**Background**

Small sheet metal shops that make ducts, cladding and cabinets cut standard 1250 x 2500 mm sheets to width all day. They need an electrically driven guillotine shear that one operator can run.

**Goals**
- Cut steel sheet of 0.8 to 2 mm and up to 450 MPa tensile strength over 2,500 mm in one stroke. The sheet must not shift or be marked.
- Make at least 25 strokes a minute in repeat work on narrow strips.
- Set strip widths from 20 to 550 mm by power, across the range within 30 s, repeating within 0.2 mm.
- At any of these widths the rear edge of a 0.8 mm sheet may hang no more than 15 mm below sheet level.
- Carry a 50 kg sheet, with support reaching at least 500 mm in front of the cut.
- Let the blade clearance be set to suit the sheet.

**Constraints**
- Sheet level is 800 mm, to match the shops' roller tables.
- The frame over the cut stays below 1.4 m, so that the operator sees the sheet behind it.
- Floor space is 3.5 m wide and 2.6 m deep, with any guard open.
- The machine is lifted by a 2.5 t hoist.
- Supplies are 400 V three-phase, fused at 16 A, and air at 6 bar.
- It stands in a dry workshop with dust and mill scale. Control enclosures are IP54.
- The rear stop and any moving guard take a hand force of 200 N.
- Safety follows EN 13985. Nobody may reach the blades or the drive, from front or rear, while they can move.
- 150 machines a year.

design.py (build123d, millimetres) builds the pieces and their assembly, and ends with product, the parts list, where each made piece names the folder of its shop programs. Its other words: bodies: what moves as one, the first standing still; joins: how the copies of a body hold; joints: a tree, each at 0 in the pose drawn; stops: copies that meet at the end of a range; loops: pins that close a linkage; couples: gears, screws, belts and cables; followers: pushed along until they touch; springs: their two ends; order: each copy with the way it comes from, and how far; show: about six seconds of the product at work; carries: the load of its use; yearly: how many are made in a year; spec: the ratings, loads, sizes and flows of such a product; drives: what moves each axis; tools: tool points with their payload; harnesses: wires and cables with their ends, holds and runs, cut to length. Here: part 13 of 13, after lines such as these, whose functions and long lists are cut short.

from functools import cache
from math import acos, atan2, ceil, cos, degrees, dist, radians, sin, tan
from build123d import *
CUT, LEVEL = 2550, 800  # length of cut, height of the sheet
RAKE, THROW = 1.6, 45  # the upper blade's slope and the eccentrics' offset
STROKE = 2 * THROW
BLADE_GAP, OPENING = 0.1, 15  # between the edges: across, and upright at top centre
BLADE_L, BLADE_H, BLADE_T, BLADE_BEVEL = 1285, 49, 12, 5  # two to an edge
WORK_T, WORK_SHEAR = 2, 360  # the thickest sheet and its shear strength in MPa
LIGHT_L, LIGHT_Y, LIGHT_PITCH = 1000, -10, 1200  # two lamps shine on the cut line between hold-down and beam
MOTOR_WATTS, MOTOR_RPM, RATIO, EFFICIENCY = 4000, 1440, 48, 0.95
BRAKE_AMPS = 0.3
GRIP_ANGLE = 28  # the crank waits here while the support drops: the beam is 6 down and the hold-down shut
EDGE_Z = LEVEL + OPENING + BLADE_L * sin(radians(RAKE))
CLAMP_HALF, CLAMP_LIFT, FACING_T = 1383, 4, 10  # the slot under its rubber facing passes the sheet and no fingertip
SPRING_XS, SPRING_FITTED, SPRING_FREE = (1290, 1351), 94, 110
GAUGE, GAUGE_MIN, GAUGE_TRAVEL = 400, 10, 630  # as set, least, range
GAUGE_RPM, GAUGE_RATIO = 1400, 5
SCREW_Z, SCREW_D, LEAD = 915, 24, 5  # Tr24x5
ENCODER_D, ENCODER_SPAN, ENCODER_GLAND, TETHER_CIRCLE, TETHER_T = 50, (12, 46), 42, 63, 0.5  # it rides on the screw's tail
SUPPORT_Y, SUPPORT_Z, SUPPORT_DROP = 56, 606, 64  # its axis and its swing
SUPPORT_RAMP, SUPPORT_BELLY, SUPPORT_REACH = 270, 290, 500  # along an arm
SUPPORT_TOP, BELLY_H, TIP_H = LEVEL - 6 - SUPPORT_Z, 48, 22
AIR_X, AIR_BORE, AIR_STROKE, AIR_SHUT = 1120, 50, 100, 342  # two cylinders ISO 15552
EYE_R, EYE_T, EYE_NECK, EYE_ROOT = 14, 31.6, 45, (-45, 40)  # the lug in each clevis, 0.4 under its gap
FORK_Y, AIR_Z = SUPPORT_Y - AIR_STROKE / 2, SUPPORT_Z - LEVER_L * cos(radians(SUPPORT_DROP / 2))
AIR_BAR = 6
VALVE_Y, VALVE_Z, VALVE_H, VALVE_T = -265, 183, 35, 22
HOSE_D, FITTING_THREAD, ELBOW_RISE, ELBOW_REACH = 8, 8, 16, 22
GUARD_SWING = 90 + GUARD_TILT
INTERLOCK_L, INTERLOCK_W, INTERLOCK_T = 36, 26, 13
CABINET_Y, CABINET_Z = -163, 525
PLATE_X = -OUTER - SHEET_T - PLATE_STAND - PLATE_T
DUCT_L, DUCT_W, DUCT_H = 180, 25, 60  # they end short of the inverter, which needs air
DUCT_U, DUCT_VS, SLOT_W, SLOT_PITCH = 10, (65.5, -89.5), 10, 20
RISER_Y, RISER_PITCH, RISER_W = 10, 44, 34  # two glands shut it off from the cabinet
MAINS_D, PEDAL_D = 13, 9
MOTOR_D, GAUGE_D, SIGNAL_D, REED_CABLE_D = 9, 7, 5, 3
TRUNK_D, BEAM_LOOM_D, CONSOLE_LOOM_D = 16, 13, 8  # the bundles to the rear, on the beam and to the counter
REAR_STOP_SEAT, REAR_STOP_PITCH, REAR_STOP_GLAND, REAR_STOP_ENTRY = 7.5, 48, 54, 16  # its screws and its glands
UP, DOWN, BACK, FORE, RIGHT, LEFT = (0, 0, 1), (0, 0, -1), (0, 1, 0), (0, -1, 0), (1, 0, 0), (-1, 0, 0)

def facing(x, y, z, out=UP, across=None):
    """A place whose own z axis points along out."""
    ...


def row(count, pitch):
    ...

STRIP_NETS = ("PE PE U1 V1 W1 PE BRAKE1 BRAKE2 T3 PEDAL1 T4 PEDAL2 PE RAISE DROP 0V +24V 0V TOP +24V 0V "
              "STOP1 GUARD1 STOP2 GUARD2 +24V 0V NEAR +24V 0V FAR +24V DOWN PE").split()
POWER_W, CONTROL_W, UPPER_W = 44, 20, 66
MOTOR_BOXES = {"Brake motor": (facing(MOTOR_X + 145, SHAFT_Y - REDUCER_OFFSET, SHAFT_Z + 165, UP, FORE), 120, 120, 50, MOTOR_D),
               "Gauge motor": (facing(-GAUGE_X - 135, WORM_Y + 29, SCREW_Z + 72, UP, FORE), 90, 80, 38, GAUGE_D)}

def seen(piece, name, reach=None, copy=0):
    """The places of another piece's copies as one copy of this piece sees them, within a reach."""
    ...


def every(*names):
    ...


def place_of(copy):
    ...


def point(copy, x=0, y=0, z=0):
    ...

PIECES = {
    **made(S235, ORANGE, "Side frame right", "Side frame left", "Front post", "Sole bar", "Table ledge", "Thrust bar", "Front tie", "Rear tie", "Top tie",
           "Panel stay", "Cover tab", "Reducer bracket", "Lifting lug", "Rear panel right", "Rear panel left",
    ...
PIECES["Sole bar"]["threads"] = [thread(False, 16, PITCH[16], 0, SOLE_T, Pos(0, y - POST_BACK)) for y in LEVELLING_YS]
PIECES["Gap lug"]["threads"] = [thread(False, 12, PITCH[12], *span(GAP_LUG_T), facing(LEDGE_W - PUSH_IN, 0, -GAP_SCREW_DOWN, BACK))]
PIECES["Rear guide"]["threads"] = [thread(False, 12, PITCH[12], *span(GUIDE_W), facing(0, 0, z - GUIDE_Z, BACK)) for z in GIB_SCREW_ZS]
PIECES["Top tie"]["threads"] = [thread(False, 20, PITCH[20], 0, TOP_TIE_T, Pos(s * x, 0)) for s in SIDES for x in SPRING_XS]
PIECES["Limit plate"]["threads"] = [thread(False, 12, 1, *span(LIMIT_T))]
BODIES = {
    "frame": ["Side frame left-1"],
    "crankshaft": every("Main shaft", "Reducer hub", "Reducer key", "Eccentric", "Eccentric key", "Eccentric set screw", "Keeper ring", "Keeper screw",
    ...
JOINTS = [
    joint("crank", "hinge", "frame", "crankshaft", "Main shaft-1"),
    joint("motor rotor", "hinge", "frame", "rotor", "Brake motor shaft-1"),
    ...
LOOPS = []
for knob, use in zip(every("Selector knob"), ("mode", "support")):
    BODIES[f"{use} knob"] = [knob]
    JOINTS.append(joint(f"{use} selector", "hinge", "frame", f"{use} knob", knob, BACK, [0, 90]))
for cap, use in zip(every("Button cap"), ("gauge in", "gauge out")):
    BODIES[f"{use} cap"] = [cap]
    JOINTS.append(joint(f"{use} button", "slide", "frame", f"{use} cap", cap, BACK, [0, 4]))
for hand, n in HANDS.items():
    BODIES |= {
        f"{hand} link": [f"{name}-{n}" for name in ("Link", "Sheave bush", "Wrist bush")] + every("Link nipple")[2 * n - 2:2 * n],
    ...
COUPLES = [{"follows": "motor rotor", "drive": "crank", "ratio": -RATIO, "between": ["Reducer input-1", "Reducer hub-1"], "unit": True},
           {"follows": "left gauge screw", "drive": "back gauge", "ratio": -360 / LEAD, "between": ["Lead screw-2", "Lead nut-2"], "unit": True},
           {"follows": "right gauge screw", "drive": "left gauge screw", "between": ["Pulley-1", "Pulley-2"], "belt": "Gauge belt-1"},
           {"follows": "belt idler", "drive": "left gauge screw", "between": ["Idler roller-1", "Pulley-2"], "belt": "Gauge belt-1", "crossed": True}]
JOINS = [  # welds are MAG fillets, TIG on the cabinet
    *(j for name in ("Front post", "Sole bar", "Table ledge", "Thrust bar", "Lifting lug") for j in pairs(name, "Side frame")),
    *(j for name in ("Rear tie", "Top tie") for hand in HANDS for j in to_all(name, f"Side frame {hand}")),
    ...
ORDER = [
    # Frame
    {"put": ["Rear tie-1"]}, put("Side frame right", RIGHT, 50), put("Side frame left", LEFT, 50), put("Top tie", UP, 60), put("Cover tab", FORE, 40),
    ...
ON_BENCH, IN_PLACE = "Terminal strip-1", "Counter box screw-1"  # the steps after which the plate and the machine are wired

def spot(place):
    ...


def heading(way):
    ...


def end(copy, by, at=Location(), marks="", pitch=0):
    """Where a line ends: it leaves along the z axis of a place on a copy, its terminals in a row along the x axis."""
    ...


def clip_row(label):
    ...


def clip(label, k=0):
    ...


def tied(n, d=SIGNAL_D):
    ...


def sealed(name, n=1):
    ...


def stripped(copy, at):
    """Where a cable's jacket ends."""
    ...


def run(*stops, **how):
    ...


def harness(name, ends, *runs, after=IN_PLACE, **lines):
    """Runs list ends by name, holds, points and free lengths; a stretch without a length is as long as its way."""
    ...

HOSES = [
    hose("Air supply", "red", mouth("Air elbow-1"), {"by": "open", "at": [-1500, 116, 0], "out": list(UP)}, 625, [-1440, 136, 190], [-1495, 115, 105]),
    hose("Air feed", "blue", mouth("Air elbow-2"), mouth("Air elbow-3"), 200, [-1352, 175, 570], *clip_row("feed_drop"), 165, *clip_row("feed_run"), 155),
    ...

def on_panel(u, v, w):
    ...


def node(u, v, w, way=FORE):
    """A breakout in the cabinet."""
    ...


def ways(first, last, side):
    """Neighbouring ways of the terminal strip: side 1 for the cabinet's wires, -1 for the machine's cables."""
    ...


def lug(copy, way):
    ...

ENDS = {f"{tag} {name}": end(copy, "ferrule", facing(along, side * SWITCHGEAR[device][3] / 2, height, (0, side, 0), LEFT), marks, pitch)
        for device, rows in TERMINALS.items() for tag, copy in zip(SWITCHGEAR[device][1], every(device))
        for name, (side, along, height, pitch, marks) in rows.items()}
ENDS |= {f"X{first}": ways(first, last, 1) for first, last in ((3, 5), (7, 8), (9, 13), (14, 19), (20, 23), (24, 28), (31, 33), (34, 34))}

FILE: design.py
ENDS |= {name: end(f"Contact block-{n}", "ferrule", Pos(0, 0, 45), "13 14", 10)
         for n, name in ((1, "mode"), (2, "support"), (3, "reset"), (5, "in"), (6, "out"))}
ENDS |= {"stop": end("Contact block-4", "ferrule", facing(0, -20, 36, FORE), "11 12 21 22", 7),
         "counter": end("Counter-1", "ferrule", facing(20, 0, -85, DOWN), "P M I1 I2 I3 I4 Q1 Q2 Q3", 5),
         "Q0 in": end("Isolator block-1", "ferrule", facing(0, 30, 32, BACK), "1 3 5", 14),
         "Q0 out": end("Isolator block-1", "ferrule", facing(0, -30, 32, FORE), "2 4 6", 14)}
for name in ("mode", "support", "reset", "stop", "Q0 out"):
    ENDS[name]["after"] = IN_PLACE


def ends(*names):
    return {name: ENDS[name] for name in names}


def slot_of(name):
    """The ducts' slot that is nearest to a row of terminals."""
    return min((DUCT_U + u for u in row(DUCT_L // SLOT_PITCH, SLOT_PITCH)), key=lambda u: abs(CABINET_Y - u - ENDS[name]["at"][1]))


def phases(nets, first, second, size, amps):
    return [[net, f"{first}.{a}", f"{second}.{b}", f"{size} mm2 black", amps] for net, a, b in zip(nets.split(), ENDS[first]["pins"], ENDS[second]["pins"])]


def link(nets, first, second, amps, *way):
    return harness(f"{first} to {second}", ends(first, second), run(first, *way, second), after=ON_BENCH, wires=phases(nets, first, second, 1.5, amps))


def side_of(name, duct):
    return 1 if ENDS[name]["at"][2] > CABINET_Z + DUCT_VS[duct] else -1


def ducted(nets, first, second, amps, duct, length):
    """Phases that go in at one slot of a duct and out at another, over its control wires."""
    way = [on_panel(slot_of(name), DUCT_VS[duct] + out * side_of(name, duct) * (DUCT_W / 2 + 3), POWER_W)
           for name, out in ((first, 1), (first, 0), (second, 0), (second, 1)) if out or slot_of(first) != slot_of(second)]
    return link(nets, first, second, amps, length, *way)


EARTH = "2.5 mm2 green-yellow"
FEED_FORK = node(49, 212, POWER_W)
POWER = [
    harness("Mains", {"supply": {"by": "open", "at": [-1440, -262, 0], "out": [0, -0.7, 0.7]},
                      "jacket": stripped("Cable gland-1", facing(0, 0, -15, DOWN)), "X1": ways(1, 1, -1), **ends("Q0 in")},
            run("supply", 305, [-1462, -318, 130], sealed("Cable"), 35, "jacket"), run("jacket", 80, "Q0 in"), run("jacket", 140, "X1"),
            cables=[{"kind": "4x2.5 rubber cable", "d": MAINS_D, "from": "supply", "to": "jacket",
                     "cores": [[net, net, net, colour, 10 * (net != "PE")]
                               for net, colour in (("L1", "brown"), ("L2", "black"), ("L3", "grey"), ("PE", "green-yellow"))]}],
            wires=[*([net, f"jacket.{net}", f"Q0 in.{pin}", f"2.5 mm2 {colour}", 10]
                     for net, pin, colour in (("L1", 1, "brown"), ("L2", 3, "black"), ("L3", 5, "grey"))),
                   ["PE", "jacket.PE", "X1.1", EARTH]]),
    harness("Feed", ends("Q0 out", "Q1 in", "Q2 in", "F1 in"),
            run("Q0 out", 355, on_panel(160, -20, 40), on_panel(140, 60, 10), on_panel(112, 180, 20),
                on_panel(92, 213, 36), "Q1 in", 31, FEED_FORK),
            run(FEED_FORK, 31, "F1 in"), run(FEED_FORK, 182, on_panel(-95, 212, POWER_W), "Q2 in"), after=ON_BENCH,
            wires=phases("1L1 1L2 1L3", "Q0 out", "Q1 in", 2.5, 10) + phases("1L1 1L2", "Q1 in", "F1 in", 2.5, 1.5)
            + phases("1L1 1L2", "F1 in", "Q2 in", 2.5, 1.2) + phases("1L1 1L2 1L3", "Q1 in", "Q2 in", 2.5, 1.2)[2:]),
    ducted("2L1 2L2 2L3", "Q1 out", "K1 in", 8.5, 0, 65),
    link("5L1 5L2 5L3", "K1 out", "K2 in", 8.5, 185, *(on_panel(u, v, 50) for u, v in ((54, -70), (36, -50), (36, 26), (19, 46)))),
    ducted("U1 V1 W1", "K2 out", "X3", 8.5, 1, 135),
    link("3L1 3L2 3L3", "Q2 out", "G2 in", 1.2, 38), ducted("4L1 4L2", "F1 out", "G1 in", 0.3, 0, 95),
    harness("Inverter bond", ends("G2 earth", "X34"), run("G2 earth", 75, on_panel(-117, -112, 62), "X34"),
            after=ON_BENCH, wires=[["PE", "G2 earth.PE", "X34.34", EARTH]]),
    harness("Frame bond", {"X2": ways(2, 2, -1), "frame": lug("Earth stud-2", LEFT)},
            run("X2", 125, on_panel(105, -190, 55), "frame"), wires=[["PE", "X2.2", "frame.1", EARTH]]),
    harness("Door bond", {"frame": lug("Earth stud-1", LEFT), "door": lug("Door stud-1", BACK)},
            run("frame", 410, on_panel(-165, -170, 40), on_panel(-140, -80, 100), "door"),
            wires=[["PE", "frame.1", "door.1", EARTH + " flex"]]),
]

# Net, then pairs of terminals; Xn is way n of the strip
CONTROL_WIRES = [
    ("+24V", "G1 out.P1", "X17", "G1 out.P1", "K1 mirror.21", "X20", "K3 supply.A1", "X26", "reset.13", "reset.13", "support.13", "support.13", "mode.13",
     "G1 out.P2", "counter.P", "counter.P", "out.13", "out.13", "in.13"),
    ("0V", "G1 out.M1", "X16", "G1 out.M1", "G2 control.M", "X18", "K1 coil.A2", "X21", "K2 coil.A2", "X27", "K3 supply.A2", "G1 out.M2", "counter.M"),
    ("0V>PE", "G1 out.M2", "X13"),
    ("T1", "K3 supply.T1", "stop.11"), ("STOP1", "stop.12", "X22"), ("GUARD1", "X23", "K3 sensors.I7"),
    ("T2", "K3 supply.T2", "stop.21"), ("STOP2", "stop.22", "X24"), ("GUARD2", "X25", "K3 sensors.I8"),
    ("T3", "K3 pedal.T3", "X9"), ("PEDAL1", "X10", "K3 pedal.I5"), ("T4", "K3 pedal.T4", "X11"), ("PEDAL2", "X12", "K3 pedal.I6"),
    ("MIRROR", "K1 mirror.22", "K2 mirror.21"), ("FEEDBACK", "K2 mirror.22", "K3 keys.I1"),
    ("RESET", "reset.14", "K3 keys.I2"), ("MODE", "mode.14", "K3 keys.I3"), ("SUPPORT", "support.14", "K3 keys.I4"),
    ("TOP", "X19", "K3 sensors.I9"), ("DOWN", "X33", "K3 sensors.I10"),
    ("CUT1", "K3 outputs.Q1", "K1 coil.A1"), ("CUT2", "K3 outputs.Q2", "K2 coil.A1"),
    ("STO1", "K3 outputs.Q3", "G2 control.S1"), ("STO2", "K3 outputs.Q4", "G2 control.S2"), ("RAISE", "K3 outputs.Q5", "X14"), ("DROP", "K3 outputs.Q6", "X15"),
    ("BRAKE1", "X7", "K1 coil.13"), ("BRAKE3", "K1 coil.14", "K2 coil.13"), ("BRAKE2", "K2 coil.14", "X8"),
    ("IN", "in.14", "counter.I1"), ("OUT", "out.14", "counter.I2"), ("NEAR", "X28", "counter.I3"), ("FAR", "X31", "counter.I4"),
    ("FORWARD", "counter.Q1", "G2 control.D1"), ("REVERSE", "counter.Q2", "G2 control.D2"), ("CREEP", "counter.Q3", "G2 control.D3"),
]
WIRE_COLOURS = {"0V": "white", "0V>PE": "green-yellow", "BRAKE1": "black", "BRAKE2": "black", "BRAKE3": "black"}  # the others are blue


def terminal(mark):
    return mark if "." in mark else next(f"{name}.{mark[1:]}" for name in ENDS if name[0] == "X" and mark[1:] in ENDS[name]["pins"])


def in_duct(duct, branches):
    """The loom along a duct, and a branch of its own length through a slot to each row of terminals."""
    v = DUCT_VS[duct]
    runs = [run(*(node(u, v, CONTROL_W) for u in sorted({*map(slot_of, branches), DUCT_U + DUCT_L / 2})), **{"in": f"Duct-{duct + 1}"})]
    for name, length in branches.items():
        u, raised = slot_of(name), PLATE_X - ENDS[name]["at"][0] > POWER_W
        runs.append(run(node(u, v, CONTROL_W), length, on_panel(u, v + side_of(name, duct) * (DUCT_W / 2 + 3.5), CONTROL_W + 20 * raised), name))
    return runs


DUCT_MOUTHS = [node(DUCT_U + DUCT_L / 2, v, CONTROL_W) for v in DUCT_VS]
DUCT_TAILS = [node(DUCT_U - (DUCT_L - SLOT_PITCH) / 2, v, CONTROL_W) for v in DUCT_VS]
INVERTER_FORK = node(-90, 68, CONTROL_W)
LOWER_FORK, UPPER_FORK, CONSOLE_FORK = node(125, 95, 65, UP), node(122, 130, 65, UP), node(CABINET_Y - RISER_Y, 280, 39, UP)
CONTROL = [
    harness("Control", ends(*{terminal(mark).split(".")[0]: 0 for _, *marks in CONTROL_WIRES for mark in marks}),
            *in_duct(0, {"G1 out": 29, "K1 mirror": 36, "K2 mirror": 36, "K3 supply": 65, "K3 keys": 65}),
            *in_duct(1, {"K1 coil": 36, "K2 coil": 36, "K3 pedal": 65, "K3 outputs": 29, "K3 sensors": 65, "X7": 62, "X9": 63, "X14": 63, "X20": 64, "X24": 62}),
            run(DUCT_TAILS[1], 85, on_panel(-88, -92, 30), on_panel(-98, -112, 60), "X31"),
            run(DUCT_MOUTHS[1], 92, tied(4, 10), 92, DUCT_MOUTHS[0], cover="ties"), run(DUCT_MOUTHS[0], 65, LOWER_FORK, UPPER_FORK, cover="ties"),
            run(LOWER_FORK, 28, "reset"), run(UPPER_FORK, 42, "mode"), run(UPPER_FORK, 51, "support"), run(UPPER_FORK, 70, "stop"),
            run(DUCT_TAILS[0], INVERTER_FORK, 90, on_panel(-90, 78, 50), on_panel(-105, 80, 76), "G2 control"),
            run(INVERTER_FORK, 155, on_panel(-150, 70, 22),
                tied(7, CONSOLE_LOOM_D) | {"after": IN_PLACE}, 115, sealed("Console") | {"after": IN_PLACE}, CONSOLE_FORK, cover="ties"),
            run(CONSOLE_FORK, 150, "counter"), run(CONSOLE_FORK, 170, "in"), run(CONSOLE_FORK, 155, "out"),
            wires=[[net, terminal(a), terminal(b), "0.75 mm2 " + WIRE_COLOURS.get(net, "blue"), 2.5 if net[-1] == "V" else 1]
                   for net, *marks in CONTROL_WIRES for a, b in zip(marks[::2], marks[1::2])]),
]


def field_cable(kind, d, first, unit, marks, colours, amps):
    """A cable from the strip, from its way first on, to a unit's terminals."""
    wires = [[STRIP_NETS[way - 1], str(way), mark, colour, {"PE": 0, "S1": BRAKE_AMPS, "S2": BRAKE_AMPS}.get(mark, amps)]
             for way, (mark, colour) in enumerate(zip(marks.split(), colours.split()), first)]
    return {"kind": kind, "d": d, "from": f"X{first}", "to": unit, "cores": wires}


def motor_box(motor, marks):
    """A motor's gland, and its terminal board."""
    _, length, _, depth, _ = MOTOR_BOXES[motor]
    case = f"{motor} case-1"
    entry = seen(f"{motor} case", f"{motor} lid")[0] * facing(length / 2, 0, 6 - depth / 2, RIGHT)
    seal = place_of(case) * entry * Pos(0, 0, 10)
    return {"by": case, "at": spot(seal), "along": heading(seal.z_axis)}, end(case, "ferrule", entry * Pos(0, 0, 34 - length), marks, 8)


def rear_stop(s):
    return end("Rear stop box-1", "lead", facing(s * REAR_STOP_GLAND, 0, REAR_STOP_ENTRY, (s, 0, 0)))


def cores(nets, first, second, colours, amps):
    return [[*core, amps * (core[0] != "PE")] for core in zip(*map(str.split, (nets, first, second, colours)))]


PHASE_MARKS, PHASE_COLOURS, GUARD_COLOURS = "U V W PE", "brown black grey green-yellow", "brown white blue black"
BRAKE_MARKS = PHASE_MARKS + " S1 S2"  # the last two break the brake's coil behind its rectifier
(MOTOR_SEAL, MOTOR_BOARD), (GAUGE_SEAL, GAUGE_BOARD) = map(motor_box, MOTOR_BOXES, (BRAKE_MARKS, PHASE_MARKS))
SENSOR_CORES, TWO_CORES = ("1 3 4", "brown blue black", 0.02), ("1 2", "brown blue")
TRUNK_FORK = clip("trunk_rise", -1)
PEDAL_LEAD = 3000  # reaches the whole table; its slack lies along the left panel
PEDAL_SLACK = [[-1417, -170, 5], [-1417, 300, 5], [-1412, 900, 5], [-1410, 1150, 12], [-1385, 1215, 5], [-1335, 1245, 5], [-1345, 1305, 5],
               [-1400, 1295, 5], [-1422, 1150, 12], [-1424, 900, 5], [-1430, 420, 5]]
FIELD = [
    harness("Pedal", {"X9": ways(9, 13, -1), "pedal": end("Pedal base-1", "lead", facing(20, 200, 62, BACK))},
            run("X9", 275, on_panel(60, -140, 110), on_panel(120, -150, 80), sealed("Pedal"), PEDAL_LEAD, [-1440, -262, 130],
                [-1420, -232, 30], *PEDAL_SLACK, [-1445, 300, 45], "pedal"),
            cables=[field_cable("5x0.75 rubber cable", PEDAL_D, 9, "pedal", "13 14 21 22 PE", "brown blue black grey green-yellow", 0.02)]),
    harness("Main motor", {"X3": ways(3, 8, -1), "motor": MOTOR_BOARD},
            run("X3", 165, sealed("Motor"), 370, *clip_row("motor_left"), 275, point("Motor grommet-1"),
                *clip_row("motor_right"), 345, MOTOR_SEAL, 92, "motor"),
            cables=[field_cable("6x1.5 cable", MOTOR_D, 3, "motor", BRAKE_MARKS, PHASE_COLOURS + " red white", 8.5)]),
    harness("Air valve", {"X14": ways(14, 16, -1), "valve": end("Air valve-1", "lead", facing(59, 50, VALVE_T / 2, BACK))},
            run("X14", 130, sealed("Sensor", 2), 150, "valve"),
            cables=[field_cable("3x0.5 cable", SIGNAL_D, 14, "valve", "14 12 M", "brown black blue", 0.13)]),
    harness("Top sensor", {"X17": ways(17, 19, -1), "top": end("Top sensor-1", "lead", Pos(0, 0, 62))},
            run("X17", 115, sealed("Sensor"), 345, *clip_row("top_tie"), 168, clip("top_bracket"), 170, clip("top_bracket", 1), 120, "top"),
            cables=[field_cable("3x0.34 cable", SIGNAL_D, 17, "top", *SENSOR_CORES)]),
    harness("Rear trunk", {"X20": ways(20, 21, -1), "X22": ways(22, 25, -1), "X26": ways(26, 28, -1), "X29": ways(29, 31, -1), "X32": ways(32, 33, -1),
                           **ends("G2 out"), "motor": GAUGE_BOARD, "down": end("Piston switch-1", "lead", Pos(0, 10, 8)),
                           "counter": end("Counter-1", "ferrule", facing(-20, 0, -85, DOWN), "V G A B", 5),
                           "encoder": end("Encoder case-1", "lead", facing(0, ENCODER_GLAND, sum(ENCODER_SPAN) / 2, BACK)),
                           "near": end("Limit sensor-1", "lead", Pos(0, 0, 47)), "far": end("Limit sensor-2", "lead", Pos(0, 0, 47)),
                           "stop": rear_stop(-1), "lamp": end("Work light-1", "lead", facing(-LIGHT_L / 2, 0, -9, LEFT))},
            *(run(name, length, sealed("Trunk")) for name, length in (("G2 out", 185), ("X20", 110), ("X22", 105), ("X26", 110), ("X29", 108), ("X32", 125))),
            run("counter", 175, sealed("Sensor", 3), 126, tied(6), tied(5), 210, sealed("Trunk")),
            run(sealed("Trunk"), 370, [-1352, -105, 270], [-1355, -95, 140], *clip_row("trunk_run"), 170, *clip_row("trunk_rise"), cover="ties"),
            run(TRUNK_FORK, 540, [-1290, 340, 840], *clip_row("brace_left")[:2], cover="ties"),
            run(*clip_row("brace_left")[1:], 195, *clip_row("arm_left"), 240, GAUGE_SEAL, 62, "motor"), run(clip("arm_left", -1), 220, [-870, 725, 965], "far"),
            run(clip("brace_left", 1), 240, [-960, 310, 985], [-935, 270, 960], clip("brace_under"), 170, "near"),
            run(clip("brace_left", 2), *clip_row("brace_middle"), 200, *clip_row("arm_right"), 335, [855, 790, 1000], "encoder"),
            run(TRUNK_FORK, 205, tied(1), tied(2), "stop"),
            run(sealed("Trunk"), 175, tied(8, REED_CABLE_D), 390, [-1340, -180, 535], "down"),
            run(TRUNK_FORK, 195, *clip_row("lamp_rise"), 190, [-1360, 225, 1145], clip("lamp_turn"), 265, clip("lamp_link", 1), "lamp"),
            cables=[{"kind": "4x0.75 screened flex cable", "d": GAUGE_D, "from": "G2 out", "to": "motor",
                     "cores": cores("U2 V2 W2 PE", PHASE_MARKS, PHASE_MARKS, PHASE_COLOURS, 0.6)},
                    field_cable("2x0.5 cable", SIGNAL_D, 20, "lamp", *TWO_CORES, 0.85),
                    field_cable("4x0.34 cable", SIGNAL_D, 22, "stop", "11 X1 21 X2", GUARD_COLOURS, 0.05),
                    field_cable("3x0.34 flex cable", SIGNAL_D, 26, "near", *SENSOR_CORES), field_cable("3x0.34 flex cable", SIGNAL_D, 29, "far", *SENSOR_CORES),
                    field_cable("2x0.14 flex cable", REED_CABLE_D, 32, "down", *TWO_CORES, 0.1),
                    {"kind": "4x0.25 screened flex cable", "d": SIGNAL_D, "from": "counter", "to": "encoder",
                     "cores": cores("+24V 0V A B", "V G A B", "V G A B", "brown white green yellow", 0.05)}]),
    harness("Guard link", {"stop": rear_stop(1), "guard": end("Guard switch-1", "lead", facing(0, -INTERLOCK_W / 2, 7, FORE))},
            run("stop", tied(3), 162, "guard"),
            cables=[{"kind": "4x0.34 cable", "d": SIGNAL_D, "from": "stop", "to": "guard",
                     "cores": cores("REAR1 GUARD1 REAR2 GUARD2", "12 X1 22 X2", "13 14 23 24", GUARD_COLOURS, 0.05)}]),
    harness("Lamp link", {"left": end("Work light-1", "lead", facing(LIGHT_L / 2, 0, -9, RIGHT)),
                          "right": end("Work light-2", "lead", facing(-LIGHT_L / 2, 0, -9, LEFT))}, run("left", clip("lamp_link"), "right"),
            cables=[{"kind": "2x0.5 cable", "d": SIGNAL_D, "from": "left", "to": "right",
                     "cores": cores("+24V 0V", "1 2", *TWO_CORES, 0.42)}]),
]

CRANK_RPM = MOTOR_RPM / RATIO
CRANK_TORQUE = round(9.55 * MOTOR_WATTS / CRANK_RPM * EFFICIENCY)
SUPPORT_TORQUE = round(2 * AIR_BAR / 10 * 0.785 * AIR_BORE ** 2 * 0.9 * (SUPPORT_Z - AIR_Z) / 1000)
CUT_FORCE = round(0.5 * WORK_T ** 2 * WORK_SHEAR / tan(radians(RAKE)), -3)

product = {
    "name": "Electromechanical guillotine shear 2 x 2550",
    "yearly": 150,
    "pieces": PIECES,
    "bodies": BODIES,
    "joins": JOINS,
    "joints": JOINTS,
    "loops": LOOPS,
    "couples": COUPLES,
    "followers": [{"joint": "hold-down", "between": ["Clamp flange-1", "Lifting stop-1"], "toward": -1}],
    "stops": [{"joint": "hold-down", "at": -CLAMP_LIFT, "between": ["Clamp facing-1", "Blade seat-1"]},
              {"joint": "back gauge", "at": GAUGE_MIN - GAUGE, "between": ["Gauge carriage-1", "Gauge head plate-1"]},
              {"joint": "back gauge", "at": GAUGE_MIN + GAUGE_TRAVEL - GAUGE, "between": ["Gauge carriage-1", "Gauge tail plate-1"]},
              {"joint": "rear guard", "at": 0, "between": ["Guard arm-1", "Guard stop-1"]},
              {"joint": "rear guard", "at": GUARD_SWING, "between": ["Guard arm-1", "Guard stop-3"]}],
    "springs": [{"copy": copy, "from": ["hold-down", point(copy)], "to": ["frame", point(copy, z=SPRING_FITTED)]} for copy in every("Clamp spring")],
    "drives": [{"joint": "crank", "by": ["Brake motor case-1", "Brake motor shaft-1"], "rated": CRANK_TORQUE,
                "peak": round(2.2 * CRANK_TORQUE), "speed": 6 * CRANK_RPM, "brake": True},
               {"joint": "back gauge", "by": ["Gauge motor case-1", "Gauge motor hub-1"], "rated": 2000, "peak": 4000,
                "speed": round(GAUGE_RPM / GAUGE_RATIO * LEAD / 60), "brake": False},
               {"joint": "sheet support", "by": ["Cylinder barrel-1", "Cylinder rod-1"], "rated": SUPPORT_TORQUE,
                "peak": SUPPORT_TORQUE, "speed": SUPPORT_DROP, "brake": False}],  # both cylinders together give this torque
    # The beam carries only its blades; the support carries the widest offcut
    "tools": [{"on": "Upper blade-1", "at": [0, BLADE_GAP, EDGE_Z], "payload_kg": 0},
              {"on": "Gauge bar-1", "at": [0, GAUGE, LEVEL], "payload_kg": 0},
              {"on": "Support arm-4", "at": point("Support arm-4", y=SUPPORT_BELLY, z=SUPPORT_TOP), "payload_kg": 26}],
    "carries": [{"on": every("Long arm", "Short bar"), "newtons": 500}],  # a whole sheet of 2 x 1250 x 2550
    # Supply: 400 V three-phase, 10 A, fused 16 A, by the mains cable 4 x 2.5 to the main switch; 24 V 2.5 A from G1; air 6 bar by the red hose.
    # Brake motor, 8.5 A: breaker Q1 and contactors K1 and K2 in series, cable 6 x 1.5; each contactor also breaks the brake's direct current.
    # Gauge motor, 0.6 A: breaker Q2 and inverter G2, screened cable 4 x 0.75. The counter reads encoder (screened 4 x 0.25), buttons and limit
    # sensors (3 x 0.34), takes its reference from the near one, and runs G2 to the figure keyed in: the last 3 mm forward at 2.3 mm/s, to 0.1 mm.
    # Safety controller K3 reads both emergency stops and the guard switch (4 x 0.34) and the pedal (5 x 0.75) on two channels each, and the
    # contactors' mirror contacts before each start. A stop drops K1 and K2, takes G2's torque off and lets the air valve (3 x 0.5) shut;
    # only the reset selector arms it again. The pedal must be let go between single strokes, and K3 locks out if the top sensor (3 x 0.34)
    # doesn't change in each stroke or the crank overruns it. With the support in use the crank halts at the grip angle, the support drops,
    # and the piston's reed switch (2 x 0.14) lets the stroke go on. The lamps (2 x 0.5) come on with the main switch. The 0 V line is earthed.
    "harnesses": HOSES + POWER + CONTROL + FIELD,
    "order": ORDER,
    "show": [{"move": {"rear guard": GUARD_SWING, "main switch": 90}, "seconds": 1.5},
             {"move": {"back gauge": -330}, "seconds": 1},
             {"move": {"back gauge": 200, "sheet support": SUPPORT_DROP}, "seconds": 1},
             {"move": {"pedal": 8, "crank": GRIP_ANGLE}, "seconds": 0.4},
             {"move": {"sheet support": 0}, "seconds": 0.7},
             {"move": {"crank": 360}, "seconds": 2, "steady": True}],
    "spec": {"size": [3100, 2330, 1760], "grams": 1900000,
             "volts": 400, "watts": MOTOR_WATTS + 240, "ip": 54,  # the cabinet's; the counter box holds only 24 V and has no gasket
             "mates": [["Main shaft-1", "keyed shaft 60"], ["Eccentric-1", "keyed hub 60"], ["Sensor bracket-1", "sensor bracket M18"],
                       ["Gauge tail plate-1", "housing seat 6203"], ["Gauge head plate-1", "housing seat 6203"],
                       ["Cylinder lug-1", "ISO eye 50", point("Cylinder lug-1", -EYE_T / 2), list(RIGHT)],
                       ["Brake motor case-1", "IEC 112 B5 motor", point("Brake motor case-1"), list(LEFT)], ["Reducer case-1", "IEC 112 B5 input"],
                       ["Cabinet body-1", "22 hole"], ["Counter lid-1", "22 hole"]],
             "work": [{"drive": "crank", "by": "motor", "out": "blade beam", "travel": STROKE, "newtons": CUT_FORCE, "rated": 1000 * CRANK_TORQUE}],
             "flows": [{"of": "air", "bar": AIR_BAR, "in": point("Air elbow-1", ELBOW_REACH - 5, 0, ELBOW_RISE), "out": point(port, z=-4), "bore": 4}
                       for port in ("Throttle-2", "Throttle-4")],
             "loads": [{"on": "Lower blade-1", "newtons": CUT_FORCE, "way": list(DOWN), "at": [-20, -BLADE_T / 2, LEVEL]},
                       {"on": "Upper blade-1", "newtons": CUT_FORCE, "way": list(UP), "at": [-20, BLADE_T / 2, EDGE_Z]}]},
}
